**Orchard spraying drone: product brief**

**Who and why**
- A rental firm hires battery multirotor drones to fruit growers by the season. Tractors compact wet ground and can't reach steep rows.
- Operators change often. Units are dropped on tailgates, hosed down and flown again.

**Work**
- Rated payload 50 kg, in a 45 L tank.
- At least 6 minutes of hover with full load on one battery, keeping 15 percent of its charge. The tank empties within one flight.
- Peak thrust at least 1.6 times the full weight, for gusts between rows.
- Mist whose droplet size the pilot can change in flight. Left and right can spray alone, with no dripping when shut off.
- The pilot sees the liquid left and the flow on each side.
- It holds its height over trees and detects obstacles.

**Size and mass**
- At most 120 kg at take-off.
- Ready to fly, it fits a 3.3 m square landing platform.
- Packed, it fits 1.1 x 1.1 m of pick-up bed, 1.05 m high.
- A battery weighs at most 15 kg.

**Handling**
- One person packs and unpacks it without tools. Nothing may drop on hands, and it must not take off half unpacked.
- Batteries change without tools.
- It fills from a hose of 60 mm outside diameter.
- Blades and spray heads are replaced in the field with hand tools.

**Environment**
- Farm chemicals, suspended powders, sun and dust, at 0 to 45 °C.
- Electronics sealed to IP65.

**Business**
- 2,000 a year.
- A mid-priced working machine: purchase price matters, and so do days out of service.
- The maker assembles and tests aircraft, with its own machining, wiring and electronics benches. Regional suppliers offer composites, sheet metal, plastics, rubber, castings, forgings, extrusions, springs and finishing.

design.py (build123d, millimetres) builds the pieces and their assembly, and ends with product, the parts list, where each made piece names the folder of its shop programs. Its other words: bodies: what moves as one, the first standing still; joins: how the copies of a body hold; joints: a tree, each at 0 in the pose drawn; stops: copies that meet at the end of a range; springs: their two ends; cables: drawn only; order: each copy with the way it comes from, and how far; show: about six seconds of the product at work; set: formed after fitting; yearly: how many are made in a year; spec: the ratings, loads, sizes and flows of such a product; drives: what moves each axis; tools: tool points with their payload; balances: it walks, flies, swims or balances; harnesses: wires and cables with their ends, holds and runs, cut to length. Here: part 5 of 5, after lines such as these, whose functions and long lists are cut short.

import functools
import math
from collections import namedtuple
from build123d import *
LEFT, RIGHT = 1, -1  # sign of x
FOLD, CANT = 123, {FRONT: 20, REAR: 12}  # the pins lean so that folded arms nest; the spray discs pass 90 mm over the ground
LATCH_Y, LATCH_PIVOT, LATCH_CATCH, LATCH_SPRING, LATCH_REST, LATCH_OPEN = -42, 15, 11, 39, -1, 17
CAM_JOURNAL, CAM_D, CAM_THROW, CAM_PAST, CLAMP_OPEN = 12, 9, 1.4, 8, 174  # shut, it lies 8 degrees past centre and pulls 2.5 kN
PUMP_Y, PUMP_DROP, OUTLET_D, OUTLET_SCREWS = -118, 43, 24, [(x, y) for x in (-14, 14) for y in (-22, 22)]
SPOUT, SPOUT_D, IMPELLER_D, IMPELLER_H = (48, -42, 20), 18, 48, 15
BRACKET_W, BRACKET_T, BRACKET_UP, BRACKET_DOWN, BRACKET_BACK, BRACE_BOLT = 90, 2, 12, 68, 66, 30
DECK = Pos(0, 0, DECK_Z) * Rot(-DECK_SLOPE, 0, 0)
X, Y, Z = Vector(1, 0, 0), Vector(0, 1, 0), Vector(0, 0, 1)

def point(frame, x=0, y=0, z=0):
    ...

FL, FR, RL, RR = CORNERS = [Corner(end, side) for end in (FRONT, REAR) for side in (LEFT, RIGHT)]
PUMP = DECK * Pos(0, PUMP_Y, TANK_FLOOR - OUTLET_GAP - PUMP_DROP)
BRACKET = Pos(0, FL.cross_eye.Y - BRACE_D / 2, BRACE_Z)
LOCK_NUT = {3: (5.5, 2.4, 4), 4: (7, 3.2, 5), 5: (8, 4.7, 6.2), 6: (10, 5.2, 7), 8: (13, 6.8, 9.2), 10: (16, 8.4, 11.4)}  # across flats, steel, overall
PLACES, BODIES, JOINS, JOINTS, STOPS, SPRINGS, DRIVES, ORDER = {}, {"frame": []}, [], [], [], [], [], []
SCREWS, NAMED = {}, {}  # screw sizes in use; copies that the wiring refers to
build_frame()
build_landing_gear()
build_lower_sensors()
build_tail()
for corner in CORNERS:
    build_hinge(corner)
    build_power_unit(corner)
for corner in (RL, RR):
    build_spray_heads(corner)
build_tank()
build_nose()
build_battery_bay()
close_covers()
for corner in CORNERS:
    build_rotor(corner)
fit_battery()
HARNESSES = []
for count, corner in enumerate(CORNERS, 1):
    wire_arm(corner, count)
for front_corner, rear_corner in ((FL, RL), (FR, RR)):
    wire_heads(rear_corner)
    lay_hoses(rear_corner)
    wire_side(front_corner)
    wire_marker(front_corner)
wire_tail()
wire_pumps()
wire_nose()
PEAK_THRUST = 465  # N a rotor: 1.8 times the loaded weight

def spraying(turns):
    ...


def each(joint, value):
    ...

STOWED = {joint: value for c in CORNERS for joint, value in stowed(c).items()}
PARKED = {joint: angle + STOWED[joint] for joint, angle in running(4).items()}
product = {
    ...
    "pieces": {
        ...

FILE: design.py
        "Blind rivet": {"bought": "blind rivet 4.8 x 12, dome, stainless, grip 6 to 8", "material": "stainless steel", "finish": "stainless steel", "grams": 2, "set": True},
        "Set screw M4x5": {"bought": "ISO4026 M4x5", "finish": "stainless steel"},
        "Friction washer": {"bought": "friction washer 10.2 x 22 x 1.5, woven lining in phenolic", "material": "phenolic laminate", "finish": "#5a4030 plastic", "grams": 0.7},
        "Hinge shim": {"bought": "shim ring 10 x 16 x 1, stainless, DIN 988", "material": "stainless spring steel 301", "finish": "stainless steel", "grams": 1},
        "Hinge disc spring": {"bought": "stainless disc spring 20 x 10.2 x 1.1, free height 1.55, 1400 N", "material": "stainless spring steel 301", "finish": "stainless steel", "grams": 2},
        "Washer M10": {"bought": "ISO7089 M10", "finish": "stainless steel"},
        "Blade strap": {"bought": "hook-and-loop strap 25 x 750 with an eye", "material": "fabric webbing", "finish": "#15161a plastic", "grams": 9},
        "Brace spacer": {"bought": "aluminium round spacer M5 x 20, plain, outside 10", "material": "aluminium", "finish": "aluminium", "grams": 3},
        "Washer M8": {"bought": "ISO7089 M8", "finish": "stainless steel"},
        "E-clip": {"bought": "DIN6799 6", "finish": "stainless steel"},
        "Pump O-ring": {"bought": "ORING 56x2", "material": "rubber FKM"},
        "Tie mount": {"bought": "adhesive cable tie mount 20 x 10", "material": "PA6", "finish": "black plastic", "grams": 0.5},
        "Grommet 30": {"bought": "split sealing grommet for a 30 mm hole, one 13 mm cable, 2.5 mm panel", "material": "rubber", "finish": "black rubber", "grams": 5},
        "Narrow grommet 30": {"bought": "split sealing grommet for a 30 mm hole, one 7 mm cable, 2.5 mm panel", "material": "rubber", "finish": "black rubber", "grams": 6},
        "Twin grommet 30": {"bought": "split sealing grommet for a 30 mm hole, two 7 mm cables, 2.5 mm panel", "material": "rubber", "finish": "black rubber", "grams": 6},
        "Grommet 20": {"bought": "split sealing grommet for a 20 mm hole, one 13.5 mm cable, 2.5 mm panel", "material": "rubber", "finish": "black rubber", "grams": 2},
        "Grommet 16": {"bought": "split sealing grommet for a 16 mm hole, one 12 mm cable, 2.5 mm panel", "material": "rubber", "finish": "black rubber", "grams": 1.5},
        "Grommet 10": {"bought": "split sealing grommet for a 10 mm hole, one 3.5 mm cable, 2.5 mm panel", "material": "rubber", "finish": "black rubber", "grams": 1},
        "Twin grommet 8": {"bought": "split sealing grommet for an 8 mm hole, two 1.2 mm cables, 2.5 mm panel", "material": "rubber", "finish": "black rubber", "grams": 0.6},
        "Vent membrane": {"bought": "vent membrane 14 mm on a self-adhesive PET ring, IP67", "material": "PET", "finish": "#7d838f plastic", "grams": 0.1},
        "Post washer": {"bought": "conical spring washer DIN 6796 M6, 14 x 6.4 x 1.5", "material": "spring steel", "finish": "zinc steel", "grams": 1.4},
        "Inertial unit": {"bought": "vibration-damped inertial sensor module with two IMUs and compass, 5 V 0.5 W, serial", "material": "PC", "finish": "black plastic", "grams": 42},
        "Marker lamp": {"bought": "red LED marker lamp 12 V 1.2 W, IP67, snap-in for a 10 mm hole, with seal", "material": "PC", "finish": "#e8402a plastic", "grams": 12},
        **{f"Lock nut M{d}": {"bought": f"ISO10511 M{d}", "finish": "stainless steel"} for d in LOCK_NUT},
        **{name: {"bought": f"{standard} {name.split()[-1]}", "finish": "stainless steel"} for name, (standard, _, _) in SCREWS.items()},
    },
    "bodies": BODIES,
    "joins": JOINS,
    "joints": JOINTS,
    "stops": STOPS,
    "springs": SPRINGS,
    "drives": DRIVES,
    "balances": True,
    "tools": [{"on": "Tank-1", "at": list(point(DECK, 0, -45, 0)), "payload_kg": 50}],
    "harnesses": HARNESSES,
    "cables": [{"d": 7, "finish": "#d8385a plastic", "through": [["frame", list(point(BRACKET, 0, 4, -BRACKET_DOWN)), [0, 0, -1]], ["frame", [0, -330, 128], [0, 0.5, -1]], ["frame", [0, -240, 8], [0, 0.7, -1]]]}],
    "order": ORDER,
    "show": [{"move": {**PARKED, **spraying(4)}, "seconds": 3.4},
             {"move": {**STOWED, **PARKED, **each("clamp", CLAMP_OPEN)}, "seconds": 0.8},
             {"move": each("latch", LATCH_OPEN), "seconds": 0.3},
             {"move": each("fold", FOLD), "seconds": 1.5}],
    "spec": {"grams": 50000,
             "volts": 72.2, "ip": 65,
             "loads": [{"on": NAMED["tube", c], "newtons": PEAK_THRUST, "way": list(Z), "at": list(point(c.tip))} for c in (FL, RL)],
             "flows": [{"of": "water", "bar": 2, "bore": 6, "in": list(point(PUMP, z=PUMP_DROP - 2)), "out": list(point(PUMP, s * SPOUT[0], SPOUT[1] + 2, SPOUT[2]))} for s in (LEFT, RIGHT)]},
}
